**Product:** a six-axis arm with a vacuum gripper, on a rolling stand with six trays.

**Who needs it**
- Job shops that load small parts into machine tools and move the job every few weeks.
- We build small automation cells and sell through dealers, who install and repair them with hand tools.

**Handling**
- 7 kg at the tool flange, gripper included.
- At least 800 mm from the swivel axis to the wrist centre; at least 300° of swivel.
- Six trays, each for 200 N and a 400 × 400 mm box, 800 to 1,000 mm above the floor.
- Works without floor fixings, with one side's trays full.

**Size and moving**
- At most 2.2 × 1.9 m over the trays.
- Passes a 900 mm doorway when made ready to move.
- At most 400 kg empty. Rolls by hand; the push handle bears 400 N downward.
- The dealers' lift truck goes under it: 320 mm over the forks, 80 mm high when lowered.

**Interfaces**
- Tool flange to ISO 9409-1-31.5-4-M5.
- A separate controller cabinet supplies 200 V and up to 1,000 W. Shop air at 6 bar.

**Environment and safety**
- Indoors, 5 to 40 °C, coolant mist and fine chips.
- To ISO 10218-1. Every axis holds its load when power fails, and can be released singly to free a person.

**Volume, cost and making**
- 100 a year. Works cost at most €20,000 without the controller.
- We are a small machine builder. Tooling must pay back at this volume, which rules out moulds and dies. Two fitters do all assembly.

---

**What the brief asks of the structure**

1. **Loads.** The payload weighs 69 N. Six full trays add 1,200 N. Three trays full on one side, with the arm stretched over them, is the tipping case.

2. **The door sets the base.** Six 400 mm boxes need 0.96 m², more than a 900 mm square offers, before the arm has any room. The trays must therefore overhang, and fold or come off. The base is 750 mm square, 763 over its bumpers.

**Trays that return to their place**

3. **Six posts with cantilever brackets.** Each post is 100 × 3 tube, held by one M12 screw. Its tray is 490 mm square, at 905 mm. Folding arms would stay on the stand, but add hinge play. Two 8 mm pins, 60 apart with 0.1 play, return a tray centre 435 mm out to within 435 × 0.1/60 = 0.7 mm, which suits suction cups. The trays are 10 mm aluminium, 6.5 kg each; steel would weigh 19 kg to lift off.

4. **Reach follows from the trays.** Corner brackets point along the diagonals, so those tray centres lie 842 mm from the swivel axis. An 800 mm arm would miss them. Links of 445 and 440 mm, with offsets of 40 at shoulder and elbow, reach 40 + 445 + 442 = 927 mm.

**Standing free on a narrow base**

5. **Limit the motion, not the door width.** The feet stand 331 mm from the centre lines. On the 305 kg mass budget they resist 305 × 9.81 × 0.331 = 990 N m; the steelwork may come out about a tenth heavier, which helps. Full speed and peak torque ask too much of that. The controller's safety-rated monitor keeps every link to 2 m/s and 10 m/s², for which I estimate 700 N m with one side loaded. Feet much wider apart would not pass the door. For full speed, or to run with the posts off, four M12 rods with nuts on the deck can draw the stand down to anchors in the floor.

6. **Base and column.** A 15 mm floor plate carries feet, castors and posts; webs join it to a 10 mm deck. Between them and the arm stands a 200 × 8 square tube. At 700 N m it sees 700,000/378,000 = 1.9 MPa, so it is there for stiffness. The truck's tunnel is 356 wide and 92 high. Each castor bears 200 kg, so that on an uneven floor two at opposite corners can carry the 400 kg of an empty stand. The trays are emptied before it is moved.

**Six joints without outside motors**

7. **Strain wave reducers.** They give 50:1 to 120:1 in one stage and fit inside the links. Planetary units would need several stages and more length. The links serve as their cases. Static needs below use link budgets of 8, 5.5, 4 and 1.1 kg from lower arm to wrist, with the payload's centre 120 mm beyond the flange, since the cups end at 107.

| Axis | Motor, ratio | Rated torque | Static need |
|---|---|---|---|
| J1 | 750 W, 80 | 122 N m | none; 300 peak for acceleration |
| J2 | 750 W, 120 | 178 N m | 155 N m |
| J3 | 400 W, 80 | 70 N m | 63 N m |
| J4, J5 | 130 W, 50 | 17 N m | 14 N m; the rating bears 7 kg at 250 mm |
| J6 | 130 W, 50 × 22/28 | 9 N m | none if centred; the rating bears 7 kg at 130 mm |

   J2's fastest move, 315°/s, turns its motor at 6,300 rpm. Its reducer runs in oil, which allows 7,000.

8. **Forked lower arm.** A one-sided arm would put all tilt on one bearing. Here J2 and J3 each have a crossed roller bearing in the drive and a floating ball bearing opposite. J1 has no opposite side, so it gets a large crossed roller bearing for 580 N m; J2's peak alone puts 380 on it.

9. **Wrist motors in the forearm.** Motors at the wrist would load J2 and J3 at their longest lever. Belts drive J5 and J6 instead; mitre gears turn J6's drive through the corner.

10. **Holding and stopping.** Every motor has a spring-applied brake with its own release switch. J2's holds 2 × 120 = 240 N m. A 16 mm pin stops the swivel at 170.5° either way. It is made to bend, from full speed until J1 stands at 185°: 900 MPa × 16³/6 = 614 N m, or 15.4 kN at 40 mm. A crash then costs a pin, though the lug that strikes it must be checked for cracks. J2 to J6 have no hard stops; the controller's safety-rated limits keep their ranges.

**Leads inside, hoses outside**

11. **Leads.** They pass the hollow shafts of J1 and J4 in tubes that turn only with the joint: a 15 mm bundle in an 18 mm bore, and 8.8 in 11. In-line couplers split the harness into three bench-tested parts. Nothing electric passes J5.

12. **Hoses.** Two 8 mm hoses run outside, where a dealer can change them, with a loop behind the foot for the swivel. The price is range: J4 is held to ±90° and J6 to −120° to +60°. The gripper's stems hold J5 to ±105°.

13. **Gripper.** Four 40 mm cups at 0.6 bar of vacuum would pull 4 × 1,257 mm² × 0.06 MPa = 300 N. A 6.3 kg part accelerated upward at 10 m/s² asks 125 N. Swung sideways at that rate and wet with coolant, at a friction of about 0.2, it asks 6.3 × (9.81 + 10/0.2) = 377 N, so it would slide off and could injure someone. The cups are therefore 65 mm, for 4 × 3,318 mm² × 0.06 MPa = 796 N on 205 × 143 mm of flat face. They are flat ones, 24 mm high; bellows of that size would stand higher and load the wrist more. While they hold a part the controller keeps to 10 m/s² on floor anchors too.

   On edge, friction must carry the weight as well. Parts carried on edge or tilted are kept to 1.5 m/s², which asks 6.3 × ((9.81 + 1.5)/0.2 + 1.5) = 366 N, and to 0.5 m/s, from which a stop then takes 0.08 m. Parts with less flat face go on a set of 40 mm cups for the same stems, which isn't in the model yet. Lying flat, they are kept to 2.5 m/s² and 0.5 m/s, for 6.3 × (9.81 + 2.5/0.2) = 141 N of the 300. On edge, where 6.3 kg would slide even at rest, these cups may carry 2.4 kg, which asks 139 N at 1.5 m/s².

**Making a hundred a year**

- Arm links and covers: A356, sand cast and milled. The lower arm from solid would start as about 43 kg of aluminium. Patterns should pay back; dies would not. Castings need draft, 2 mm of machining stock and core openings, which the covers close.
- Motor housings, adapters, hubs, the forearm's flange and the round housing and sleeve before the elbow: turned aluminium. The motor adapters' bearing seats and pilots are held coaxial within 0.02 mm.
- Shafts and tool flange: C45, turned; the shafts have ground journals.
- Stand: laser-cut, bent and sawn S235, welded and coated.
- Gripper frame, bumpers and coupler clamps: printed. Metal limiters take the gripper frame's screw force.
- Gaskets: laser cut from 1 mm NBR sheet.
- Bought: reducers, frameless motor parts, brakes, encoders, bearings, seals, belts, castors, ejector and connectors.

**Assembly and service**

1. Weld and coat base, column, posts and handle. Fit feet, castors, column and posts, then skirts.
2. Build and seal the drives of J1 to J4 on the bench.
3. Join turret and J1 drive, lower them into the foot, and bolt and wire them through its open sole. Bolt the foot to the column.
4. Add J2's drive, lower arm, elbow with J3 and J4, forearm and wrist.
5. Join the couplers; close the covers; fit gripper, hoses and trays.

A motor is changed as one unit, with the wave generator or pulley that is bonded to its shaft; whether dealers manage it with hand tools is to be tested. Paired marks at each joint give its encoder's turn count back; after a change of motor, the exact zero must be measured again. Post screws are reached from below, with the stand raised on the truck and propped.

**Check against the brief**

- 7 kg payload: static torque met, with 3 N m to spare at J4 and J5 and 7 at J3; each 10 mm of height added to the gripper would ask 0.7 more. Hold on a wet part at 10 m/s²: to be tested, power failure included, 796 N against 377. On edge, or on the 40 mm cups, only at the lower limits, and to be tested there too: when power fails the brakes, not the controller, set how hard the arm stops, and a flat 6.3 kg part on the 40 mm cups slides from (300/6.3 − 9.81) × 0.2 = 7.6 m/s². The brakes' hardest stop must be worked out before release; if it is above that, these cups must carry less.
- Reach 800 mm: met, 927. Swivel 300°: met, 340°.
- Trays: met for box size and height, and for 200 N, which with the dead weight puts about 135 N m on a post: 6 of 235 MPa in its tube and 135/0.04 = 3.4 kN on its M12 screw, whose proof load is 82. With the cups pointing down, the wrist gets only about 80 mm past a corner tray's centre, so the outer part of those trays is for storage; the buyer must still say if that serves, or the corner brackets be shortened.
- Standing free: to be tested, 990 against an estimated 700 N m, at limited speed only; the brakes' stop in a power failure has to be reckoned against the 990 too.
- Footprint: met, 1,936 × 1,681 mm. Door: met, 763 mm with posts off.
- Mass 400 kg: met on the 305 kg budget, and with a tenth more; to be weighed. Rolling by hand: to be tested.
- Handle, 400 N: to be tested. Each side sees 200 N × 540 mm = 108 N m at its rear bolt, which is 106 MPa in the plain tube. With the bolt's hole cut out it would be about 270, above the steel's 235, so the welded bush must carry stress across the hole; work out its weld first, or make the tube larger.
- Lift truck: met, 18 mm free on each side, 12 above and about 6 at the opening's rounded corners.
- Tool flange: met, four M5 on 31.5 mm, rim 40 h8, recess 20 H7.
- 1,000 W: to be tested. The motors' ratings sum to 2,290 W, so the controller must limit them together.
- Air at 6 bar: to be tested. The ejector's listing must still name that pressure, and valves that keep the vacuum when current or air fails, or the part drops.
- Mist, chips and temperature: gaskets, lip seals and sealed bearings; to be tested, no rating claimed.
- Holding: met on every axis; J2 has the least margin, 240 N m against 155. Single release: each brake has its switch, but the hand-held release box isn't drawn yet and needs 24 V of its own in a power cut; to be tested with the controller, as is ISO 10218-1.
- 100 a year without moulds or dies: none is needed, as parts are sand cast, cut, turned or printed; that the ten casting patterns pay back is still to be costed. Two fitters: to be tested. The arm goes on in units of about 15 kg at most, but the welded base weighs over 100 kg and needs a hoist.
- €20,000: not costed, which must be done before release. Sand castings, laser-cut mild steel and only three motor sizes serve it.

design.py (build123d, millimetres) builds the pieces and their assembly, and ends with product, the parts list, where each made piece names the folder of its shop programs. Its other words: bodies: what moves as one, the first standing still; joins: how the copies of a body hold; joints: a tree, each at 0 in the pose drawn; stops: copies that meet at the end of a range; couples: gears, screws, belts and cables; cables: drawn only; order: each copy with the way it comes from, and how far; show: about six seconds of the product at work; carries: the load of its use; yearly: how many are made in a year; spec: the ratings, loads, sizes and flows of such a product; drives: what moves each axis; tools: tool points with their payload; tolerances: datums, sizes and fits that matter, by piece. Part 1 of 5:

FILE: design.py
"""Six-axis arm with a four-cup vacuum gripper, on a rolling stand with six trays.

Each link is drawn in its own frame: x forward, y to its left (the hose side), z up.
Round pieces are drawn about z. The controller stands in a cabinet of its own; the cables end at the foot's connector.
"""
import functools
import math
from types import SimpleNamespace as Sizes

from build123d import *


# ---------------------------------------------------------------- axes
MOUNT_Z = 682                                       # the arm's mounting face above the floor
SHOULDER_X, SHOULDER_Z = 40, 330
LOWER_ARM, FOREARM_UP, FOREARM, FLANGE = 445, 40, 440, 80
POSE = {"J1": -43, "J2": 35.5, "J3": -9.5, "J4": 0, "J5": 44, "J6": -30}
RANGE = {"J1": (-170, 170), "J2": (-65, 145), "J3": (-190, 70), "J4": (-190, 190), "J5": (-135, 135), "J6": (-360, 360)}

# ---------------------------------------------------------------- threads, holes, fits
PITCH = {2: 0.4, 2.5: 0.45, 3: 0.5, 4: 0.7, 5: 0.8, 6: 1, 8: 1.25, 10: 1.5, 12: 1.75, 16: 2}
CORE = {2: 1.6, 2.5: 2.05, 3: 2.5, 4: 3.3, 5: 4.2, 6: 5, 8: 6.8, 10: 8.5, 12: 10.2, 16: 14}
CLEAR = {2: 2.4, 2.5: 2.9, 3: 3.4, 4: 4.5, 5: 5.5, 6: 6.6, 8: 9, 10: 11, 12: 13.5, 16: 17.5}
CAP_HEAD = {2: 3.8, 2.5: 4.5, 3: 5.5, 4: 7, 5: 8.5, 6: 10, 8: 13, 10: 16, 12: 18}          # ISO 4762
BUTTON_HEAD = {3: (5.7, 1.65), 4: (7.6, 2.2), 5: (9.5, 2.75), 6: (10.5, 3.3), 8: (14, 4.4)}   # ISO 7380
HEX_KEY = {2: 1.5, 2.5: 2, 3: 2.5, 4: 3, 5: 4, 6: 5, 8: 6, 10: 8, 12: 10}
COUNTERBORE = {2: 4.4, 2.5: 5.2, 3: 6.2, 4: 7.8, 5: 9.5, 6: 11, 8: 14.5}
SUNK_HEAD = 2.24                                    # ISO 10642: head over thread diameter
FINE_DRILLS = 13                                    # larger drills come in steps of 0.5
LEAD, EDGE = 0.5, 0.3                               # lead-in chamfer of seats; broken edge
SLIP, BOND, FREE = 0.06, 0.1, 0.4                   # play of a pilot, of a seat with retaining compound, of what only passes
CENTRED, WAVE_PLAY, COAXIAL = 0.01, 0.02, 0.02      # a wave generator is rigid: play of the pilots that centre it and of its bonded seat; their position
SHRUNK = {32: 0.14, 25: 0.12, 17: 0.09}             # interference of the stators (H8/u7), which stay tight in hot aluminium
RING_FIT = 0.008                                    # interference of a bearing ring (k5 journal, N7 seat)
RING_PLAY, SEAL_GRIP = 0.03, 0.3                    # play of a ring or pin that is bonded in; what a lip seal, sleeve or cup is stretched by
TRACK_UNDER = 0.1                                   # a seal's track (h11) lies under its size, so that the bearing passes over it freely
WASHERS = {"Washer M3": (3.2, 7, 0.5), "Serrated washer M3": (3.2, 6, 0.4)}                   # ISO 7089; DIN 6798 A, drawn flat
PIN_SHIFT = 0.5                                     # the slot for the second of two dowels lets it stray this far either way
PIN_ROOM = 0.1                                      # more play for the pilots of foot, swivel plate and gripper, so that their dowels go in too
CLINCH = {3: (4.2, 6.3, 1.5), 5: (6.4, 8.7, 2)}     # self-clinching nuts: shank, body, height
STOCK, DRAFT = 2, 1.5                               # machining stock and draft of castings
GASKET_T, GASKET = 1, 0.85                          # gasket sheet, and as it is squeezed
SLIDING, FLOAT = 0.015, 0.5                         # a floating bearing's play on its seat (g6), and its room to either side
BEARINGS = {"686": (6, 13, 5), "688": (8, 16, 5), "608": (8, 22, 7), "6802": (15, 24, 5), "6803": (17, 26, 5), "6804": (20, 32, 7),
            "6806": (30, 42, 7), "6808": (40, 52, 7), "6813": (65, 85, 10), "6814": (70, 90, 10), "6816": (80, 100, 10)}

# ---------------------------------------------------------------- drives
# Strain wave reducers, built round the bare gear sets of a high-torque series, without Oldham hubs (110 x 42, 85 x 34, 60 x 26.5, 50 x 23.5).
# The link is their case, and a slim crossed roller bearing stands at the cup's floor: J2 to J5 have a second bearing that takes the tilt.
# Size 32 runs in oil, which allows 7000 rpm; the others in grease. They are drawn without teeth
# Along z from the output face, at 0, back: the output's lip (seal), the bearing's nose, the bolt flange. The cup begins behind web.
# hub: from the rear face to the wave generator's hub; dish: its recess for a seal's or bearing's boss; wave: its hub's length.
SIX, EIGHT, TWELVE = ([(k + 0.5) * 360 / count for k in range(count)] for count in (6, 8, 12))
REDUCER = {
    32: Sizes(d=112, length=57, lip=6, flange=15, web=16, nose_d=92, cup=82, pcd=102, bolt=5, bolts=8, pin=4, ring=(88, 1.5), seal=(75, 87, 5),
              out_d=80, out_pcd=62, out_bolt=6, out_holes=EIGHT, out_pins=[], out_bore=26, seat=28, hub=5.5, dish=43, wave=10, grams=(1180, 700, 320)),
    25: Sizes(d=92, length=46, lip=6, flange=12, web=13, nose_d=75, cup=64, pcd=83, bolt=4, bolts=8, pin=4, ring=(70, 1.5), seal=(60, 70, 5),
              out_d=64, out_pcd=50, out_bolt=5, out_holes=EIGHT, out_pins=[], out_bore=22, seat=19, hub=5.5, dish=32, wave=9, grams=(660, 340, 180)),
    17: Sizes(d=64, length=37, lip=6, flange=8, web=11.5, nose_d=50, cup=44, pcd=57, bolt=3, bolts=6, pin=3, ring=(49, 1), seal=(38, 46, 5),
              out_d=38, out_pcd=30, out_bolt=4, out_holes=SIX, out_pins=[0, 180], out_bore=21, seat=16, hub=4.5, dish=29, wave=8, grams=(250, 110, 75)),
    14: Sizes(d=56, length=29, lip=2, flange=7, web=7, nose_d=42, cup=35.6, pcd=49, bolt=3, bolts=8, pin=3, ring=(41, 1), seal=(36, 56, 3),
              out_d=36, out_pcd=30, out_bolt=4, out_holes=[0, 103, 257], out_pins=[72, 288], out_bore=13, seat=7, hub=2, dish=10, wave=8,
              grams=(150, 70, 45)),
}
# 32H, for J1, has a large bearing (108 pitch circle, 580 N m of tilt) in a head of its own; 17B, for J5, a narrow one and a closed output.
REDUCER["32H"] = Sizes(**vars(REDUCER[32]) | dict(lip=7, seal=(100, 115, 5), out_d=100, out_pcd=84, out_holes=TWELVE, out_bore=34, grams=(1850, 950, 320)))
REDUCER["17B"] = Sizes(**vars(REDUCER[17]) | dict(length=31.5, lip=1.5, web=7, seal=(50, 58, 4), out_holes=EIGHT[1:-1], out_pins=[42, 318],
                                                  out_bore=13, seat=14, hub=5, dish=30, grams=(230, 90, 75)))
HEAD = Sizes(d=134, length=26, pcd=125, bolt=6, pin=45, fill=(270, -14), drain=(247.5, -52.5))      # of 32H; oil ports: angle, z
NOSE_RING = Sizes(d=54, z=(-9, -3))                                                                 # size 14's outer bearing ring, notched for the bolts
# A slanted hole in adapter 32 leads off what oil passes the shaft seal, ahead of the motor's bearing. steps: diameter, depth
WEEP = Sizes(steps=((2.8, 14.5), (2.5, 24.5)), angle=HEAD.drain[0], z=-3, rise=4, outlet=4, boss=12)
DUST_SEAL = {size: (REDUCER[size].nose_d, REDUCER[size].d, 5) for size in (32, 25)}
OUT_PIN = (3, 8)                                                                                    # dowels in the wrist's three outputs
# AC servo motors, named for the reducer that they fit. Along z from the adapter's front face, at 0, back.
# seal: shaft, bore, width, toward the reducer; spring: width, thickness and squeeze of the wave spring (150, 100 and 87 N).
MOTOR = {
    32: Sizes(watts=750, torque=1.9, rpm=6500, holds=2, stator=85, gap=52, stack=18, turns=6, can=91, adapter=5, flange=6, bearing="6806",
              rotor_seat=33, bore=22, tail_d=56, brake=13, encoder=8.5, tail_bolt=3, earth=4, seal=(30, 37, 4), spring=(3, 0.5, 0.9),
              grams=(560, 170, 200, 45)),
    25: Sizes(watts=400, torque=1.1, rpm=6000, holds=1.3, stator=68, gap=42, stack=18, turns=5, can=74, adapter=5, flange=5, bearing="6804",
              rotor_seat=23, bore=14, tail_d=48, brake=12, encoder=8.5, tail_bolt=3, earth=4, seal=(20, 26, 4), spring=(2.5, 0.4, 0.6),
              grams=(340, 110, 130, 35)),
    17: Sizes(watts=130, torque=0.43, rpm=7000, holds=0.5, stator=44, gap=28, stack=22, turns=3.5, can=49, adapter=3.5, flange=4.5, bearing="6803",
              rotor_seat=19, bore=13, tail_d=36, brake=10, encoder=7.5, tail_bolt=2, earth=2.5, seal=(17, 23, 3), spring=(2, 0.4, 0.35),
              grams=(165, 45, 55, 20)),
}
BORE_SEAL, BORE_SEAL_IN = {32: (26, 34, 4), 17: (15, 21, 3)}, 4       # between a hollow shaft and its reducer's output, and how far in
SPIGOT, BEARING_LIP, END_GAP, SHAFT_FLAT, HUB_GAP = 1.5, 2.5, 0.5, 0.4, 2
TURN_GAP, STATOR_STEP = 2, 1                                          # air between the potted end turns and metal; the stator's shoulder, in diameter
TAIL_SPIGOT, BRAKE_BOLTS = 1.3, [50, 180, 310]                        # a spigot centres the brake in the housing, and one the encoder in the brake
WAVES, WAVE_ROOM, CAP_DEPTH = 4, 0.5, 1.5                             # a wave spring's room beyond its thickness comes off the lip
ENCODER_BOLTS, ENCODER_SOCKET, MOTOR_EARTH = [0, 120, 240], 300, 125  # angles on a motor's tail; its power socket is at 180
ENCODER_PLUG, MOTOR_PLUG = Sizes(hood=(6, 12, 5.5), nose=(4, 9, 3.5)), Sizes(hood=(10, 12, 8), nose=(7, 9.6, 6.5))
COUPLER = Sizes(hood=(4.6, 6.8, 6), nose=(4.2, 6.4, 6), body=(6.5, 8.5, 14))      # in a lead between two links; its plug passes J4's tube
PLUG_GRIP, SOCKET_BODY = 0.04, (10.4, 13, 8)
for size, r in REDUCER.items():
    r.nose, r.pilot, r.thread, pitch = r.length - r.lip - r.flange, r.cup + 2, min(2 * r.out_bolt + 1, r.web - 1), 360 / r.bolts
    r.holes = [pitch * k for k in range(r.bolts) if size != 14 or k % 4]              # the wrist has no room for two of J6's
    r.adapter_screws, r.keepers, r.pin_at = [pitch / 2, pitch / 2 + 180], [2.5 * pitch, 2.5 * pitch + 180], 1.5 * pitch
    r.spigot, r.wave_seat = r.pilot - CENTRED, r.seat - WAVE_PLAY
for size, m in MOTOR.items():
    m.shaft, m.bearing_d, m.bearing_w = BEARINGS[m.bearing]
    m.stator_bore = m.stator - SHRUNK[size]
    m.stack_front = -m.bearing_w - TURN_GAP - m.turns
    m.stack_back = m.stack_front - m.stack
    m.floor = m.stack_back - m.turns - TURN_GAP                      # inside of the housing's rear wall
    m.back = m.floor - m.bearing_w - BEARING_LIP
    m.end = m.back - m.brake - m.encoder
    m.shaft_end, m.spring_room = m.end + CAP_DEPTH + END_GAP, m.spring[1] + WAVE_ROOM
    m.tail_pcd, m.signal_r = m.tail_d - 2.5 * m.tail_bolt - 1, m.tail_d / 2 + 0.5
    m.tail_pilot, m.sunk, m.track = m.bearing_d - 2 * m.spring[0] - 1, m.tail_bolt + 0.2, m.shaft - TRACK_UNDER
    m.lead_r, m.power_r, m.earth_r = (m.tail_d / 2 + out for out in ((1.5, 1, 3.3) if size == 17 else (5, 7, 5.5)))
    m.seat = REDUCER[size].length + m.adapter + m.flange             # from the output face to the link's shoulder
RATIO = {"J1": 80, "J2": 120, "J3": 80, "J4": 50, "J5": 50, "J6": 50}
EFFICIENCY, MOST_RATED = 0.8, {"J2": 178, "J6": 9}                   # N m, where the reducer bears less than its motor gives
LEAD_D = {"J1": 6, "J2": 6, "J3": 5, "J4": 4, "J5": 4, "J6": 4, "bus": 4, "earth": 3}
CABLE_TUBE = {32: (20, 1), 17: (12, 0.5)}                            # diameter, wall
TUBE_UP, BUNDLE, BUNDLE_GRIP = 7, {32: 15, 17: 8.8}, 0.2             # a tube's free end; the leads that its sleeve grips, and by how much
IN_TUBE = {32: {"J2": 0, "J3": 74, "J4": 128, "J5": 173, "J6": 218, "bus": 263, "earth": 301}, 17: {"J5": 30, "J6": 150, "bus": 270}}     # angles
ON_TAIL = {32: {"bus": 235, "earth": 243, "J6": 251, "J5": 259, "J4": 267, "J3": 276},                      # tied to J2's and J3's encoders
           25: {"J3": 40, "bus": 72, "J4": 82, "J5": 92, "J6": 102}}

# ---------------------------------------------------------------- foot and turret
FOOT_H, FOOT_WALL, FOOT_PLATE, FOOT_PAD, FOOT_BOLTS = 194, 6, 188, 10, 160
FOOT_ROWS = [(-2, 95.5, 6), (31, 94, 5.3), (64, 92, 4.5), (97, 89, 3.6), (130, 86, 2.8), (163, 83.3, 2.32), (196, 81, 2)]   # z, half width, fullness
SCOOP, SCOOP_R = 58, 20                                              # the corner scoops begin this far from the axis
BOX_W, BOX_H, BOX_Y, BOX_WINDOW = 112, 104, 112, (84, 70)            # connector box at the rear
BOX_SCREWS, BOX_PLATE_T = (100, 84), 5
CONNECTOR, EJECTOR = Sizes(at=(16, 11), d=36, flange=48, pitch=38), Sizes(at=(-29, 8), size=(22, 60, 38), pitch=48)   # on the plate, from its middle
SHELF, BOARD = Sizes(w=76, t=2, y=-33, reach=68, up=15.5, screws=(-13, 33), screw_y=-23), Sizes(w=72, d=54, pitch=(64, 46), out=38, lift=6)
BRAKE_SOCKETS, RELEASE_SOCKET = [(8.5 * (k - 2.5), 14) for k in range(6)], (0, -14)       # six brakes; six release inputs (JST XH)
INLET_SOCKET = (-30.5, 14)                                           # 24 V in, on a larger series (JST VH) that takes no brake's plug
BATTERY = Sizes(x=10, y=-26, size=(39, 23, 23), ear=3, spigot=5)     # outside on the connector plate
SOLE_NOTCH, SOLE_HOLE = Sizes(w=76, high=6, y=92), (-32, 10)
STOP_Y, MARK_Z, MARK = 91, 189, (2, 1)                               # MARK: diameter and depth of a zero mark
# The turret's lug meets the stop pin's tip at 170.5 degrees either way, 40 above its socket. The pin is made to bend: it gives at 15.4 kN
# (614 N m), and by 30 degrees and 19 kN has taken the 350 J of the loaded, stretched arm at full speed. J1 then stands at 185 degrees,
# the socket has borne 160 MPa, and the pin is renewed.
STOP_PIN = Sizes(d=16, socket=157, sunk=60, tip=12, top=210)         # socket, top: z
FOOT_EARTH, ARM_EARTH = 77, (-50, 118)                               # earth screws: angle on J1's bolt circle; x, z under the left cover
PANEL_EARTH = (-13, 22)                                              # and on a masked spot of the connector plate's inner face
TERMINAL = {4: Sizes(d=8, t=1, barrel=4.4, reach=14, screw=8), 2.5: Sizes(d=5, t=0.6, barrel=2.6, reach=8, screw=4)}
J1_FACE, RING_R, RING_TOP = 196, 81, 250
J1_TURN = 270                                                        # J1's drive in the foot: its drain and weep hole look away from the board
DRAIN = Sizes(d=10, length=42, flats=11, hexagon=6, hole=14, wall=(81, 90))      # its pipe through the foot's wall, and the grommet there
J1_SEAT, J1_FLANGE_T = J1_FACE - HEAD.length, 12                     # the foot's shoulder under J1's reducer
SWIVEL_D, SWIVEL_T, SWIVEL_PCD, SWIVEL_PIN, SWIVEL_THREAD = 156, 12, 144, 120, 15
SIDE_PAD = Sizes(w=44, h=21, y=82, z=230, pitch=25)                  # on both sides of the turret, for a hose bracket
BARREL_R, BARREL_Y, NECK_Y, TURRET_WALL = 63, 64, 58, 6
NECK = [(80, 212, 12), (SHOULDER_X, SHOULDER_Z, 60), (-62, 250, 22), (-72, 212, 12)]      # side outline: x, z, radius
LUG = Sizes(w=18, root=74, reach=98, h=27, slope=8, fillet=4)        # J1's stop lug; its root has no notch, so that the pin gives first

# ---------------------------------------------------------------- lower arm
ARM = [(0, 0, 66), (143, 146, -130), (344, 262, -330), (0, LOWER_ARM, 56), (236, 262, 330), (145, 108, 240)]        # side outline: x, z, radius
ARM_Y, FORK_Y, ARM_WALL, OUTPUT_Y = 79, 66.5, 5, 65
ARM_FLANK = [(0, 3.7), (20, 3.1), (40, 2.35), (60, 1.3), (80, -0.1), (100, -2)]                    # y, swell of the outline
CEILING = [(-12, 103), (22, 138)]                                    # the lower fork's slanted ceiling, from and to; it is level behind
UPPER_FORK_Z, UPPER_FORK_SLOPE = 236, 24                             # bottom of the U at x = 0; it rises to the back
ARM_WINDOW = (-44, 178, 56)                                          # x, z, diameter, under each cover
ARM_RIBS = Sizes(at=[(10, 195), (-91, 230)], d=22)                   # half round, inside its box: they feed the lower cheek in the mould
ARM_COVER = Sizes(height=17, reach=42, wall=4, boss=7, seat=9)
ARM_SCREWS = [(30, 49), (1, 166), (3, 285), (27, 403), (-45, 427), (-72, 338), (-81, 168), (-55, -16)]
HUB = {32: Sizes(z=0, d=84, flange=104, pcd=94, bolt=5, bearing="6816", bore=73),
       25: Sizes(z=LOWER_ARM, d=69, flange=86, pcd=78, bolt=4, bearing="6813", bore=58)}
CHEEK_BOSSES = [(22, 73), (20, 382)]                                 # x, z: tapped and plugged bosses inside both cheeks, for lifting eyes or fixtures
HUB_FLANGE_T, HUB_SPIGOT = 5, 3
HUB_BOLTS, TRUNNION_BOLTS, HUB_PIN = range(0, 360, 36), range(0, 360, 72), 90      # a hub's friction alone holds three times the arm's weight and payload
CLAMP = Sizes(length=54, high=9, grip=6, squeeze=0.4, pitch=10, rim=10, seat=4.5)      # holds couplers, and their leads to both sides
CLAMPED = {"lower arm": ["J6", "J5", "J4", "J3", "bus"], "elbow": ["J6", "J5", "bus"]}     # the leads side by side
ARM_CLAMP = (-40, 247)                                               # x, z under the left cover
FLEXING, SLACK_Y = 3.6, ARM_Y + 2.5                                  # a lead's bends, in diameters; the bus lies on the cheek, under the other leads
BUS_SLACK = {"J2": [(4, 40), (-45, 88), (4, 135), (-20, 175)], "J3": [(8, 325), (-50, 375), (-14, 412)]}      # x, z of its waves
ARM_TIES, ARM_HOSE_X = (86, 350), (-42, -37)

# ---------------------------------------------------------------- elbow
ELBOW_R, CASING_Y, CASING_EDGE, ELBOW_WALL = 54, 52, 17, 5
CASING = [(0, 0, 51), (42, 40, 18), (41, 81, 18), (-90, 80, 18), (-90, -10, 18)]
ELBOW_BACK, ELBOW_TOP, NOSE_X, NOSE_BORE, TUBE_R = -58, 101, 66, 66, 49
ELBOW_COVER_ROWS = [(0, 52, -36, 98), (14, 50.5, -33, 89), (27, 47, -29, 75), (38, 42, -24, 59), (46, 34, -16, 43), (51, 23, -5, 29)]   # depth, half width, bottom, top
ELBOW_SCREWS = [(y, z) for y in (-39, 39) for z in (-18, 82)]
LEDGE = Sizes(y=-17, z=36, t=10, plate=3)                            # in the elbow's back, for the forearm's couplers
TOP_PLATE = Sizes(x=2, length=58, width=54, t=3, pitch=(46, 42), window=32)
TOOLING_PADS = [(-44, 40), (47, 62)]                                 # x, width
J4_SEAM, J4_FACE, FOREARM_ROOT = 92, 163, 178
J4_PCD, J4_BOLT, ROLL_GRIP, ROLL_BEARING, ROLL_BEARING_X = 84, 5, 20, "6814", 94
ROOT_PCD, ROOT_PIN, ROOT_BORE, SLEEVE_BORE, SLEEVE_FLOOR, FLANGE_WEB = 76, 60, 54, 88, 3, 6

# ---------------------------------------------------------------- forearm and wrist
FORE = [(FOREARM, 0, 39), (305, -204, 250), (222, 0, 36), (305, 204, 250)]
FORE_Y, FORE_ROOM_Y, CROTCH_X, CROTCH_BORE = 38, 26, 360, 44
FORE_FLANK = [(0, 3.6), (10, 3.2), (20, 2.45), (30, 1.25), (40, -0.4)]
CHEEK_Y, SWEEP_Y = 23.5, 32.8                                        # inner faces of the fork: at the hubs, and where the wrist's nose passes
FORE_COVER = Sizes(height=21.5, reach=22, wall=3.4, boss=4.8, seat=6.2)      # its cored inside clears pulleys and screws by over 2
FORE_SCREWS = [(x, side * z) for x, z in ((212, 16), (336, 37), (404, 32)) for side in (1, -1)]
FORE_POCKET = [(FOREARM, 0, 72), (FORE[2][0], 0, FORE[2][2] + 0.7)]
J4_TIE, FORE_TIE, TIE_W, TIE_T = 146, 385, 4.8, 1
J5_MOTOR_X, J6_MOTOR_X, MOTOR_FACE_Y, PLUG_WINDOW = 320, 252.5, 41, 54        # a window opposite each motor, for its plugs
BELT_PITCH, BELT_W, BELT_T, PULLEY_W, BIG_TEETH, SMALL_TEETH = 3, 6, 1.1, 8, 28, 22
BELT_SHIFT, BELT_SLOTS = 2, [75, 105, 255, 285]                      # a wrist motor slides so far each way in four slots, to tighten its belt
PULLEY_Y = MOTOR_FACE_Y + REDUCER[17].hub
WRIST_R, WRIST_Y, WRIST_NOSE, NOSE_END = 38, 22, (41, 39, 31), 73.5  # nose: start, half height, half width
WRIST_PADS = [(0, 40, 12, 20), (58, 40, 18, 26), (58, -40, 18, 26)]  # x, z of its face, length, width
J5_FACE_Y, J6_FACE, WRIST_BORE, J6_BEARING_X, TRUNNION_HEAD = 10.5, 73, 20, 28, 5.5
INPUT_CAP = Sizes(t=3, boss=4, bearing="6802")
MITRE = Sizes(module=0.8, teeth=20, face=3.2, back=14, hub=11, bore=6)
CROSS_COLLAR, MESH_SHIM = (10, 1), 0.5                               # the shim is chosen from 0.3 to 0.8, for 0.05 to 0.1 of backlash
TOOL_FLANGE = Sizes(d=40, h8=0.02, pcd=31.5, bolt=5, pin=5, recess=20, depth=4)       # ISO 9409-1-31.5-4-M5; it stands 6.5 clear of the nose

# ---------------------------------------------------------------- gripper
GRIP = Sizes(hub_d=56, socket=3.5, step=26, neck_d=48, hub=40, frame=10, pitch=(140, 78), pocket=(41, 22, 7, 4), eye=44, eye_bore=20, arm=26, middle=64, inlet_z=14, outlet_z=32)
PORTS, HOSE_PORTS, HOSE_D, TUBE_D = [22, 158, 202, 338], [90, 22], 8, 4
FITTING = {HOSE_D: (8, 6, 5), TUBE_D: (5, 4.5, 2.5)}                 # thread, its length, bore
LIMITER = Sizes(d=8, length=3, flange=12, t=1)                       # takes a screw's force past the printed frame
COLLAR, NUT, STEM_DROP = (32, 11), (30, 6), 22                       # diameter and height; from the collar to the cup

# ---------------------------------------------------------------- stand
BASE, BASE_R, SKIRT_Z, DECK_Z, PLATE_T, SKIRT_T = 750, 87, 35, 246, 10, 3
TUNNEL_W, TUNNEL_Z, TUNNEL_R, FLOOR_T = 356, 92, 35, 15
# Standing free with its posts on, the stand resists 990 N m. The controller's safety-rated monitor then keeps every link to 2 m/s and
# 10 m/s2, stops included: with 7 kg, and one side's trays loaded, that asks 700. For the drives' full speed and peak torque, or with the
# posts off, four M12 rods with nuts on the deck draw the stand down to anchors in the floor.
ANCHORS = (280, 630)                                                 # holes in line through deck and floor plate
POST_XY = BASE / 2 - BASE_R
WEB_T, WEB_X, WEB_REACH = 6, 170, 344
BUMPER = Sizes(z=197, t=6, reach=50, r=22, lip=2.5, screw_r=73, screws=(15, 75))
SKIRT_FLANGE, SKIRT_SCREWS, SKIRT_SCREW_IN = 28, (-180, 0, 180), 17
CASTOR = Sizes(at=(255, 225), trail=32, wheel=75, width=28, plate=70, pitch=52)
LEG_XY, LEG_D, LEG_Z = 331, 35, 42
LEVELLER = Sizes(d=50, sole=3, hexagon=(24, 11, 19), collar=26, top=85)      # the hexagon (across flats, from, to) stays below the skirt
COLUMN, COLUMN_TUBE, COLUMN_WALL, COLUMN_END_T, COLUMN_BOLTS, PANEL_T, PANEL_SCREW_Y = 250, 200, 8, 15, 110, 2, 62
TOP = Sizes(w=304, d=280, t=12, r=15)
FOOT_PINS = [(84, 64), (-64, -84)]                                   # they take the foot one way round only
HANDLE = Sizes(d=25, wall=3, x=139, z=653.5, front=-125, knee=330, back=630, top=886, half=200, r=60, bolts=(-70, 90))
HANDLE_BUSH = (12, 2.5)                                              # diameter, wall
POST_D, POST_WALL, POST_TOP = 100, 3, 712                            # the mitre crosses the post's axis at POST_TOP
PLUG_T, PLUG_UP, INDEX_R, SPACER_D = 15, 5, 30, 80
INDEX_PIN, INDEX_PLAY, POST_GAP = 8, 0.1, 5         # only the pins locate a post: the deck clears it by more than the weldment strays
BRACKET = Sizes(t=3, tip=502, top=884, reach=600, knee=(245, 818), nose=846, r=60, nose_r=25)
TRAY = Sizes(size=490, r=22, t=10, z=905, out=435, pcd=130, pad=(300, 80, 8))

MACHINED = []     # the faces, seats and holes that the pieces' functions cut, for their programs


# ================================================================ ways to draw
def polar(r, degrees):
    return r * math.cos(math.radians(degrees)), r * math.sin(math.radians(degrees))


def ring(pcd, angles):
    return [polar(pcd / 2, a) for a in angles]


def square(w, h):
    return [(sx * w / 2, sy * h / 2) for sx in (-1, 1) for sy in (-1, 1)]


def level(z, up=1):
    return Plane((0, 0, z), (1, 0, 0), (0, 0, up))


def flank(y, out=-1, x=0, z=0):
    """A plane across y that looks toward out; with out = -1 its axes are x and z."""
    return Plane((x, y, z), (1, 0, 0), (0, out, 0))


def across(x, out=1, z=0):
    """A plane across x that looks toward out; with out = 1 its axes are y and z."""
    return Plane((x, 0, z), (0, out, 0), (out, 0, 0))


def radial(angle, r, z):
    return Plane((*polar(r, angle), z), (0, 0, 1), (*polar(1, angle), 0))


def outline(circles, grow=0):
    """The face inside a taut band that runs counter-clockwise round circles (x, y, r); a negative r bends it inward."""
    rounds = [(Vector(x, y), r + grow) for x, y, r in circles]
    if len(rounds) == 1:
        return disc(2 * rounds[0][1], *circles[0][:2])
    normals = [math.degrees(math.atan2((b - a).Y, (b - a).X) - math.acos((p - q) / (b - a).length))
               for (a, p), (b, q) in zip(rounds, rounds[1:] + rounds[:1])]
    edges = []
    for k, (centre, r) in enumerate(rounds):
        start, end, (next_centre, next_r) = normals[k - 1], normals[k], rounds[(k + 1) % len(rounds)]
        sweep = (end - start) % 360 if r > 0 else -((start - end) % 360)
        if abs(r) > 1e-9:
            edges.append(Edge.make_three_point_arc(*(centre + Vector(polar(r, start + sweep * f)) for f in (0, 0.5, 1))))
        edges.append(Edge.make_line(centre + Vector(polar(r, end)), next_centre + Vector(polar(next_r, end))))
    return Face(Wire(edges))


def rounded(w, h, r, x=0, y=0):
    return [(x + sx * (w / 2 - r), y + sy * (h / 2 - r), r) for sx, sy in ((1, -1), (1, 1), (-1, 1), (-1, -1))]


def filleted(points):
    """The circles that round a polygon's corners (x, y, r), for outline."""
    circles = []
    for k, (x, y, r) in enumerate(points):
        here = Vector(x, y)
        come, go = (here - Vector(points[k - 1][:2])).normalized(), (Vector(points[(k + 1) % len(points)][:2]) - here).normalized()
        centre = here + (go - come).normalized() * (r / math.sqrt((1 + come.dot(go)) / 2)) if r else here
        circles.append((centre.X, centre.Y, math.copysign(r, come.cross(go).Z)))
    return circles


def on_side(points, out):
    """Points (x, z) in the axes of a flank that looks toward out."""
    return [(x, -out * z, *rest) for x, z, *rest in points][::-out]


def disc(d, x=0, y=0):
    return Face(Wire.make_circle(d / 2, Plane((x, y, 0))))


def oval(a, b, fullness, y=0):
    """An outline between an ellipse (fullness 2) and a rectangle."""
    points = []
    for k in range(24):
        c, s = polar(1, k * 360 / 24 + 90)
        r = (abs(c) ** fullness + abs(s) ** fullness) ** (-1 / fullness)
        points.append((a * r * c, y + b * r * s))
    return Face(Wire([Edge.make_spline(points, periodic=True, parameters=list(range(25)))]))


def lofted(faces, ruled=False):
    return Solid.make_loft([f.outer_wire() for f in faces], ruled)


def swollen(circles, rows):
    """A body on a side outline that swells by rows (y, swell), the same to both sides of y = 0."""
    half = lofted([flank(y) * outline(circles, swell) for y, swell in rows])
    return half.fuse(half.mirror(Plane.XZ))


def crown(circles, height, reach, wall=0, fullness=2.6):
    """A cover's body on its outline: it rises from z = 0 and rolls over to a flat top. With wall, the room under it."""
    a, b, lean = reach - wall, height - wall, math.tan(math.radians(2 * DRAFT))
    fine = [(a * (1 - math.cos(t) ** (2 / fullness)), b * math.sin(t) ** (2 / fullness)) for t in (k * math.pi / 1000 for k in range(499))]
    fine = [(-lean * STOCK, -STOCK)] + [(inset + lean * z, z) for inset, z in fine]
    run = [0]
    for p, q in zip(fine, fine[1:]):
        run.append(run[-1] + math.dist(p, q))
    rows = [fine[min(range(len(run)), key=lambda i: abs(run[i] - run[-1] * k / 9))] for k in range(10)]
    return lofted([level(z) * outline(circles, -wall - inset) for inset, z in rows])


def rod(plane, d, z0, z1, d1=None, at=(0, 0)):
    """A cylinder on a plane from z0 up to z1; with d1, a cone."""
    base = Plane(plane.from_local_coords((*at, z0)), plane.x_dir, plane.z_dir)
    return Solid.make_cylinder(d / 2, z1 - z0, base) if d1 is None else Solid.make_cone(d / 2, d1 / 2, z1 - z0, base)


def block(x0, x1, y0, y1, z0, z1):
    return Solid.make_box(x1 - x0, y1 - y0, z1 - z0, Plane((x0, y0, z0)))


def corners(points):
    """Points (d, z) or (d, z, chamfer) of a round piece's section, as (r, z) with the chamfers cut."""
    plain, out = [Vector(p[0] / 2, p[1]) for p in points], []
    for k, p in enumerate(points):
        here = plain[k]
        out += [here + (plain[n % len(plain)] - here).normalized() * p[2] for n in (k - 1, k + 1)] if len(p) > 2 else [here]
    return [(v.X, v.Y) for v in out]


def section(points):
    """Half the section of a round piece, to revolve about z."""
    MACHINED.append(Sizes(kind="section", points=corners(points)))
    return Face(Wire.make_polygon([(r, 0, z) for r, z in corners(points)]))


def spun(plane, points, at=(0, 0)):
    face = Face(Wire.make_polygon([plane.from_local_coords((at[0] + r, at[1], z)) for r, z in corners(points)]))
    return Solid.revolve(face, 360, Axis(plane.from_local_coords((*at, 0)), plane.z_dir))


def holes(plane, points, d, depth, tap=0, thread=0, bore=None, sunk=0, ream=False, through=True, above=0):
    """Holes from a plane down. bore: a counterbore's (diameter, depth); sunk: a countersink's diameter; above: metal over the plane."""
    MACHINED.append(Sizes(kind="holes", plane=plane, points=list(points), d=d, depth=depth, tap=tap, thread=thread, bore=bore, sunk=sunk, ream=ream,
                          through=through, above=above))
    wide, top = tap or d, above + 0.01
    steps = [(bore[0], top), (bore[0], -bore[1]), (wide, -bore[1])] if bore else [(sunk + 2 * top, top), (wide, (wide - sunk) / 2)] if sunk else [(wide, top)]
    if through:
        steps += [(wide, -depth - 0.01), (0, -depth - 0.01)]
    else:
        drill, end = (d - LEAD, depth - END_GAP) if ream and d > FINE_DRILLS else (d, thread)       # a tap or a large reamer stops short of its drill
        steps += [(wide, -end), (drill, -end)] * (drill < wide) + [(drill, -depth), (0, -depth - 0.3 * drill)]
    add([spun(plane, [(0, top)] + steps, p) for p in points], mode=Mode.SUBTRACT)


def tapped(plane, points, m, depth, through=False, **more):
    holes(plane, points, CORE[m], depth if through else depth + 3 * PITCH[m], tap=m, thread=depth, through=through, **more)


def screw_holes(plane, points, m, depth, head=0, sunk=False, **more):
    holes(plane, points, CLEAR[m], depth, bore=(COUNTERBORE[m], head) if head else None, sunk=SUNK_HEAD * m + 0.2 if sunk else 0, **more)


def seats(plane, steps, at=(0, 0), cored=0, above=0, fits=()):
    """A stepped bore from a plane down, (diameter, depth) from the widest on, each with a lead-in. cored: the narrowest hole that is cast there; fits: the H7 diameters."""
    MACHINED.append(Sizes(kind="seats", plane=plane, at=at, steps=steps, cored=cored, above=above, fits=fits))
    points, top = [(0, above + 0.01), (steps[0][0] + (0 if above else 2 * LEAD), above + 0.01)], 0
    for k, (d, depth) in enumerate(steps):
        if k or not above:
            points += [(d + 2 * LEAD, -top), (d, -top - LEAD)]
        points, top = points + [(d, -depth)], depth
    add(spun(plane, points + [(0, -top)], at), mode=Mode.SUBTRACT)


def faced(plane, circles, stock=STOCK, walled=False):
    """A face that is milled down to a plane, within an outline. walled: metal stands round it."""
    MACHINED.append(Sizes(kind="face", plane=plane, circles=circles, stock=stock, walled=walled))
    add(Solid.extrude(plane * outline(circles), plane.z_dir * (stock + 3)), mode=Mode.SUBTRACT)


def slots(plane, points, d, shift, depth):
    """Slots along a plane's x, right through."""
    MACHINED.append(Sizes(kind="slots", plane=plane, points=list(points), d=d, shift=shift, depth=depth))
    add([Solid.extrude(plane * outline([(x - shift, y, d / 2), (x + shift, y, d / 2)]), plane.z_dir * -depth) for x, y in points], mode=Mode.SUBTRACT)


def dowel_seats(plane, points, d, depth, through=True):
    """For two dowels: a reamed hole, and a slot along the line to it, so that both go in though their distance strays"""
    holes(plane, points[:1], d, depth, ream=True, through=through)
    first, second = (plane.from_local_coords(p) for p in points)
    along = Plane(second, second - first, plane.z_dir)
    MACHINED.append(Sizes(kind="dowel slot", plane=along, d=d, depth=depth, through=through))
    add(Solid.extrude(along * outline([(-PIN_SHIFT, 0, d / 2), (PIN_SHIFT, 0, d / 2)]), plane.z_dir * -depth), mode=Mode.SUBTRACT)


def zero_mark(plane):
    """A drilled dot. The two of a joint stand side by side at its zero, which gives its encoder's turn count back"""
    holes(plane, [(0, 0)], *MARK, through=False, above=1)


def flat(d, z0, z1):
    """A driving flat on +x of a shaft's seat."""
    MACHINED.append(Sizes(kind="flat", plane=Plane((d / 2 - SHAFT_FLAT, 0, z0), (0, 0, 1), (1, 0, 0)), d=d, length=z1 - z0))
    add(block(d / 2 - SHAFT_FLAT, d / 2 + SLIP, -d / 2, d / 2, z0, z1), mode=Mode.SUBTRACT)


def flat_bore(d, z0, z1):
    return rod(Plane.XY, d, z0, z1) - block(d / 2 - SHAFT_FLAT, d, -d, d, z0 - 1, z1 + 1)


def boss(circles, at, r):
    """The outline of a screw boss that is tied to the nearest wall."""
    wall = outline(circles).outer_wire().distance_to_with_closest_points(Vertex(*at, 0))[1]
    return [(*at, r), (wall.X, wall.Y, r + 3)]


def folded(path, t, width):
    """A sheet whose one face follows a path of corners (x, z, radius) in the XZ plane; the metal lies to the path's left."""
    legs, start, bends = [], Vector(path[0][:2]), []
    for k in range(1, len(path)):
        here = Vector(path[k][:2])
        way = (here - Vector(path[k - 1][:2])).normalized()
        onward = (Vector(path[k + 1][:2]) - here).normalized() if k + 1 < len(path) else way
        angle = math.degrees(math.atan2(way.cross(onward).Z, way.dot(onward)))
        back = path[k][2] * math.tan(math.radians(abs(angle) / 2))
        legs.append((start, way, (here - start).length - back))
        bends.append((angle, path[k][2]))
        start = here + onward * back
    planes, solids = [Plane((p.X, 0, p.Y), (w.X, 0, w.Y), (-w.Y, 0, w.X)) for p, w, _ in legs], []
    for plane, (_, _, length), (angle, r) in zip(planes, legs, bends):
        if length > 0.01:
            solids.append(plane * block(0, length, -width / 2, width / 2, 0, t))
        if r:
            end = Face(Wire.make_polygon([plane.from_local_coords((length, y, z))
                                          for y, z in ((-width / 2, 0), (width / 2, 0), (width / 2, t), (-width / 2, t))]))
            solids.append(Solid.revolve(end, abs(angle), Axis(plane.from_local_coords((length, 0, math.copysign(r, angle))),
                                                              (0, -math.copysign(1, angle), 0))))
    MACHINED.append(Sizes(kind="folded", t=t, width=width, planes=planes, lengths=[leg[2] for leg in legs], bends=bends[:-1]))
    add(solids)
    return planes


# ================================================================ castings, as cast
# Each gives its solid outside, stock included, and the metal that the cores leave of it.
def blend(shape, r, mode=Mode.ADD):
    """Adds or cuts a shape, and rounds the edges where it meets the part."""
    add(shape, mode=mode)
    fillet(edges(Select.NEW), r)


def drafted_end(plane, half):
    """What lies beyond the stock on an end face, which has draft from the parting at y = 0."""
    lean, out = math.tan(math.radians(DRAFT)), plane.z_dir
    side = out.cross(Vector(0, 1, 0)) * 200
    roof = [plane.origin - side + out * (STOCK + rise) + Vector(0, y, 0)
            for rise, y in ((lean * (half - 120), -120), (lean * half, 0), (lean * (half - 120), 120), (100, 120), (100, -120))]
    return Solid.extrude(Face(Wire.make_polygon(roof)), side * 2)


def scoops(inset, z0):
    scoop = Solid.extrude(level(z0) * outline(rounded(120, 120, SCOOP_R + inset, *[SCOOP - inset + 60] * 2)), (-4, -4, FOOT_H + 5 - z0))
    return [scoop.rotate(Axis.Z, a) for a in (0, 90, 180, 270)]


@functools.cache
def foot_casting():
    bore, under = REDUCER[32].d + 1 - 2 * STOCK, J1_SEAT - J1_FLANGE_T - STOCK
    with BuildPart() as body:
        loft([level(z) * oval(half, half, full) for z, half, full in FOOT_ROWS])
        add(scoops(0, FOOT_PAD + STOCK), mode=Mode.SUBTRACT)
        extrude(level(-STOCK) * outline(rounded(FOOT_PLATE, FOOT_PLATE, 14)), FOOT_PAD + 2 * STOCK, taper=2 * DRAFT)
        extrude(level(-STOCK) * outline(rounded(BOX_W + 4, 80, 8, 0, BOX_Y + 2 * STOCK - 39)), BOX_H + STOCK, taper=DRAFT)            # connector box
        extrude(level(BOX_H - 10) * outline([(0, 70, 23), (0, STOP_Y, 21)]), FOOT_H + STOCK - BOX_H + 10, taper=DRAFT)               # rib of the J1 stop
    with BuildPart() as room:
        loft([level(z - 1) * oval(half - FOOT_WALL, half - FOOT_WALL, full) for z, half, full in FOOT_ROWS])
        add(scoops(FOOT_WALL, -10), mode=Mode.SUBTRACT)
        add(rod(Plane.XY, 300, under, 300), mode=Mode.SUBTRACT)      # seat of J1's drive
        add(spun(Plane.XY, [(0, 100), (bore, 100), (bore, J1_SEAT + STOCK), (HEAD.d - 2 * STOCK, J1_SEAT + STOCK),
                            (HEAD.d - 2 * STOCK, FOOT_H + 5), (0, FOOT_H + 5)]))
        add(rod(Plane.XY, 34, (BOX_H + BOX_WINDOW[1]) / 2 + 1, under, at=(0, STOP_Y)), mode=Mode.SUBTRACT)      # the stop's rib, inside
        extrude(flank(60) * outline(rounded(*BOX_WINDOW, 8, 0, BOX_H / 2)), BOX_Y - 50, dir=(0, 1, 0))
    return body.part, body.part - room.part


def barrel_room(size, x, z, inside):
    """What the core leaves in a joint's barrel: the drive's bore and shoulder, the room round the motor, the support bearing's bore."""
    r, m, (_, outer, width) = REDUCER[size], MOTOR[size], BEARINGS[HUB[size].bearing]
    shoulder, wall = m.seat - OUTPUT_Y, BARREL_Y - width - 4
    return spun(flank(0, 1, x, z), [(0, -BARREL_Y - 5), (r.d - 2 * STOCK, -BARREL_Y - 5), (r.d - 2 * STOCK, shoulder - STOCK),
                                    (m.can - 3, shoulder - STOCK), (m.can - 3, shoulder + 15),
                                    (inside, shoulder + 15, 3), (inside, wall, 3), (outer - 9, wall), (outer - 9, BARREL_Y + 5), (0, BARREL_Y + 5)])


def rounded_slab(circles, half, edge=0, grow=0, taper=DRAFT):
    """A side outline drawn out to both sides of y = 0 with draft, its edges rounded."""
    with BuildPart() as slab:
        extrude(flank(0) * outline(circles, grow), half, taper=taper)
        if edge:
            fillet(slab.faces().sort_by(Axis.Y)[0].edges(), edge)
        mirror(about=Plane.XZ)
    return slab.part


def barrel(r, x, z):
    with BuildPart() as drum:
        add(spun(flank(0, 1, x, z), [(0, -BARREL_Y - STOCK), (2 * r, -BARREL_Y - STOCK), (2 * r + 3, 0), (2 * r, BARREL_Y + STOCK),
                                     (0, BARREL_Y + STOCK)]))
        fillet([e for e in drum.edges().filter_by(GeomType.CIRCLE) if abs(e.center().Y) > BARREL_Y], 4)
    return drum.part


def weep_boss():
    """The flat under J2's barrel, inside the turret, on which the drill for the weep hole starts"""
    return Plane((SHOULDER_X + polar(REDUCER[32].d / 2, WEEP.angle)[0], REDUCER[32].length - OUTPUT_Y - WEEP.z, SHOULDER_Z - BARREL_R + 1),
                 (1, 0, 0), (0, 0, -1))


@functools.cache
def turret_casting():
    bottom, land = J1_FACE - 3 * STOCK, J1_FACE + SWIVEL_T + SWIVEL_THREAD + 2
    lug = [(LUG.root, 0), (LUG.reach, 0), (LUG.reach, LUG.h - LUG.slope), (LUG.reach - LUG.slope, LUG.h), (LUG.root, LUG.h)]
    with BuildPart() as body:
        add(rounded_slab(NECK, NECK_Y, 9))
        blend(rod(Plane.XY, 2 * RING_R, bottom, 400), 8, Mode.INTERSECT)
        blend(barrel(BARREL_R, SHOULDER_X, SHOULDER_Z), 5)
        blend(Solid.revolve(Plane.XZ * outline([(0, bottom, 0), (RING_R, bottom, 0), (RING_R - 8, RING_TOP - 9, 8), (0, RING_TOP + 4, 0)]), 360,
                            Axis.Z).rotate(Axis.Z, 180), 4)
        blend(rounded_slab(filleted([(x, J1_FACE + 1 + z, 2) for x, z in lug]), LUG.w / 2, 1, taper=2 * DRAFT), LUG.fillet)
        add(drafted_end(level(J1_FACE, -1), RING_R), mode=Mode.SUBTRACT)
        add(rounded_slab(rounded(SIDE_PAD.w + 4, SIDE_PAD.h + 4, 12, 0, SIDE_PAD.z), SIDE_PAD.y + STOCK))
    with BuildPart() as room:
        add(rounded_slab(NECK, NECK_Y - TURRET_WALL, 4, -TURRET_WALL, 0))
        add(block(-70, 90, 1 - NECK_Y + TURRET_WALL, NECK_Y - TURRET_WALL - 1, bottom - 5, 230))
        add(spun(Plane.XY, [(0, bottom - 5), (SWIVEL_PCD - 12, bottom - 5), (SWIVEL_PCD - 12, land), (2 * (RING_R - TURRET_WALL), land + 12),
                            (2 * (RING_R - TURRET_WALL), 400), (0, 400)]), mode=Mode.INTERSECT)
        add(rod(flank(0, 1, SHOULDER_X, SHOULDER_Z), 2 * BARREL_R, -BARREL_Y, MOTOR[32].seat - OUTPUT_Y + 16), mode=Mode.SUBTRACT)
        add(rod(weep_boss(), WEEP.boss + 2, -9, 0, WEEP.boss), mode=Mode.SUBTRACT)
        add(block(-90, 120, BARREL_Y - 14, 90, 262, 400), mode=Mode.SUBTRACT)
        add(barrel_room(32, SHOULDER_X, SHOULDER_Z, 2 * (BARREL_R - TURRET_WALL)))
        add(rod(flank(MOTOR[32].seat - OUTPUT_Y, 1, SHOULDER_X, SHOULDER_Z), MOTOR[32].can, -STOCK, 15), mode=Mode.SUBTRACT)          # a web feeds the shoulder, and is bored out
    return body.part, body.part - room.part

def fork_gaps(grow=0):
    """The lower arm's two forks: a rounded one over the turret, a deep U for the elbow."""
    mouth = Plane((0, 0, UPPER_FORK_Z), (0, 1, 0), (1, 0, 0))
    lean = Vector(1, 0, -math.tan(math.radians(UPPER_FORK_SLOPE)))
    u = outline(rounded(2 * FORK_Y, 400, FORK_Y - 6, 0, 200), grow)
    (x0, z0), (x1, z1) = CEILING
    lower = filleted([(140, -110, 20), (140, 2 * z1 - z0, 20), (2 * x1 - x0, 2 * z1 - z0, 20), (x0, z0, 24), (-160, z0, 20), (-160, -110, 20)])
    return [rounded_slab(lower, FORK_Y + grow, 12 + grow, grow, 0), Solid.extrude(Pos(lean * -150) * (mouth * u), lean * 260)]


@functools.cache
def lower_arm_casting():
    x, z, d = ARM_WINDOW
    with BuildPart() as body:
        add(swollen(ARM, ARM_FLANK))
        add(block(-200, 200, -ARM_Y - STOCK, ARM_Y + STOCK, -200, 700), mode=Mode.INTERSECT)
    with BuildPart() as room:
        add(rounded_slab(ARM, FORK_Y, 6, 2 - ARM_WALL, 0))
        add([*fork_gaps(ARM_WALL + 1), block(-200, 200, -90, 90, 310, 600), block(-200, 200, -90, 90, -100, 105)], mode=Mode.SUBTRACT)
        add([rod(flank(0, 1, *at), ARM_RIBS.d, -ARM_Y, ARM_Y) for at in ARM_RIBS.at], mode=Mode.SUBTRACT)
        add(rod(flank(0, 1, x, z), d, -ARM_Y - 5, ARM_Y + 5))
        add([rod(flank(0, 1, 0, hub.z), hub.d - 2 * STOCK, -ARM_Y - 5, ARM_Y + 5) for hub in HUB.values()])
    with BuildPart() as metal:
        add(body.part)
        for gap in fork_gaps():
            blend(gap, 4, Mode.SUBTRACT)
        add([rod(flank(out * (FORK_Y + 1), -out, x, z), 15, 0, 6, 13) for x, z in CHEEK_BOSSES for out in (-1, 1)])
        add(room.part, mode=Mode.SUBTRACT)
    return body.part, metal.part


def cover_casting(circles, cover, screws):
    with BuildPart() as room:
        add(crown(circles, cover.height, cover.reach, cover.wall))
        for at in screws:
            extrude(level(-STOCK - 1) * outline(boss(circles, at, cover.boss)), cover.height + STOCK + 1, taper=-DRAFT, mode=Mode.SUBTRACT)
    body = crown(circles, cover.height, cover.reach)
    return body, body - room.part


@functools.cache
def arm_cover_casting():
    return cover_casting(ARM, ARM_COVER, ARM_SCREWS)


@functools.cache
def forearm_cover_casting():
    return cover_casting(FORE, FORE_COVER, FORE_SCREWS)


@functools.cache
def elbow_casting():
    nose, top = across(0, 1, FOREARM_UP), TOP_PLATE
    with BuildPart() as body:
        add(rounded_slab(CASING, CASING_Y, CASING_EDGE - 2))
        add(block(ELBOW_BACK - 2 * STOCK, 200, -90, 90, -90, 200), mode=Mode.INTERSECT)
        blend(barrel(ELBOW_R, 0, 0), 5)
        blend(rod(nose, 2 * TUBE_R - 1, 30, NOSE_X + 2 * STOCK, 2 * TUBE_R), 4)
        add([drafted_end(across(NOSE_X), TUBE_R), drafted_end(across(ELBOW_BACK, -1), CASING_Y)], mode=Mode.SUBTRACT)
        for x, length, width in [(top.x, top.length + 6, top.width + 4), *((x, 14, width) for x, width in TOOLING_PADS)]:
            add(rounded_slab(rounded(length, 14, 3, x, ELBOW_TOP + STOCK - 7), width / 2, 1.5))
    with BuildPart() as room:
        add(rounded_slab(CASING, CASING_Y - ELBOW_WALL, CASING_EDGE - 2 - ELBOW_WALL, -ELBOW_WALL - 1, 0))
        add(block(ELBOW_BACK - 5, 50, -90, 90, -90, 200), mode=Mode.INTERSECT)
        for y, z in ELBOW_SCREWS:
            extrude(across(ELBOW_BACK - 6) * outline(rounded(30, 30, 7, y + math.copysign(8, y), z + math.copysign(8, z))), 24, mode=Mode.SUBTRACT)
        add(rod(nose, NOSE_BORE - 2 * STOCK, 40, NOSE_X + 5))
        add(rod(flank(0, 1), 2 * ELBOW_R - 3, -BARREL_Y, MOTOR[25].seat - OUTPUT_Y + 16), mode=Mode.SUBTRACT)
        add(block(ELBOW_BACK - 6, -25, -CASING_Y, LEDGE.y + clamp_width("elbow") / 2, LEDGE.z - LEDGE.t / 2, LEDGE.z + LEDGE.t / 2), mode=Mode.SUBTRACT)
        add(barrel_room(25, 0, 0, 2 * (ELBOW_R - ELBOW_WALL - 1)))
    return body.part, body.part - room.part


@functools.cache
def elbow_cover_casting(wall=4):
    """Drawn on its joint face: x is the elbow's -y, y its z."""
    def dome(less):
        rows = [(depth - STOCK, half - less * (1 + 0.06 * k * k), bottom + less * (1 + 0.07 * k * k), top - less * (1.15 + 0.1 * k * k))
                for k, (depth, half, bottom, top) in enumerate(ELBOW_COVER_ROWS)]
        whole = lofted([level(z) * outline(rounded(2 * half, top - bottom, CASING_EDGE - 2 - less * (1 + k * 0.3) - k // 5 * 2, 0,
                                                   (top + bottom) / 2)) for k, (z, half, bottom, top) in enumerate(rows)])
        return whole & block(-90, 90, -90, 200, -9, rows[-1][0] - less) if less else whole
    with BuildPart() as room:
        add(dome(wall))
        for y, z in ELBOW_SCREWS:
            extrude(level(-STOCK - 1) * outline(rounded(30, 30, 7, y + math.copysign(8, y), z + math.copysign(8, z))), 60, taper=-DRAFT,
                    mode=Mode.SUBTRACT)
    return dome(0), dome(0) - room.part


@functools.cache
def forearm_casting():
    axis = across(0)
    with BuildPart() as body:
        add(swollen(FORE, FORE_FLANK))
        blend(rod(axis, 2 * TUBE_R, FOREARM_ROOT - 2 * STOCK, 300, 2 * TUBE_R - 3), 6)
        add(drafted_end(across(FOREARM_ROOT, -1), TUBE_R), mode=Mode.SUBTRACT)
        for out in (-1, 1):
            add(lofted([flank(out * (FORE_Y + STOCK - 0.2 + rise)) * outline(FORE_POCKET, rise / 10 - STOCK) for rise in (0, 15)], True),
                mode=Mode.SUBTRACT)
    with BuildPart() as room:
        add(rounded_slab([(CROTCH_X - 16, -28, 10), (CROTCH_X - 16, 28, 10), (300, 34, 10), (210, 32, 10), (210, -32, 10), (300, -34, 10)],
                         FORE_ROOM_Y, 8, -2, 0))
        add(rod(axis, ROOT_BORE - 2 * STOCK, FOREARM_ROOT - 5, 210))
        add(rod(axis, CROTCH_BORE, CROTCH_X - 15, CROTCH_X + 5))
        for x, out in ((J5_MOTOR_X, -1), (J6_MOTOR_X, 1)):
            add([rod(flank(0, out, x), MOTOR[17].can - 3, 10, FORE_Y + 5), rod(flank(0, -out, x), PLUG_WINDOW, 10, FORE_Y + 5)])
        with BuildPart() as gap:
            extrude(level(-60) * outline(rounded(140, 2 * SWEEP_Y, 5, CROTCH_X + 70, 0)), 120)
            add([spun(flank(0, out, FOREARM), [(0, CHEEK_Y), (2 * WRIST_R, CHEEK_Y, 1), (2 * WRIST_R + 2, SWEEP_Y + 1), (0, SWEEP_Y + 1)])
                 for out in (-1, 1)], mode=Mode.SUBTRACT)
        add(rod(flank(0, 1, FOREARM), 41, -FORE_Y - 5, FORE_Y + 5))
    return body.part, body.part - room.part


@functools.cache
def wrist_casting():
    start, high, wide = WRIST_NOSE
    with BuildPart() as body:
        loft([across(x) * oval(wide - less, high - more, 2.1)
              for x, less, more in ((start - 1, 0.6, 1.7), (start + 8, 0, 0), (start + 17, 0, 0.6), (start + 26, 0, 3.2), (FLANGE, 0, 8))])
        add([drafted_end(across(NOSE_END), wide), drafted_end(across(start + STOCK, -1), wide)], mode=Mode.SUBTRACT)
        add(rounded_slab([(0, 0, WRIST_R), (start + 4, -high + 14, 6), (start + 4, high - 14, 6)], WRIST_Y + 1.6, 4))
        for x, z, length, width in WRIST_PADS:
            add(rounded_slab(rounded(length, 12, 2, x, z - math.copysign(6, z)), width / 2, 1))
    return body.part, body.part - rod(across(0), REDUCER[14].d - 2 * STOCK, J6_FACE - REDUCER[14].length + STOCK, NOSE_END + 5)


# ================================================================ the arm's links and covers
def drain_plane(r):
    return radial(HEAD.drain[0] + J1_TURN, r, J1_FACE + HEAD.drain[1])
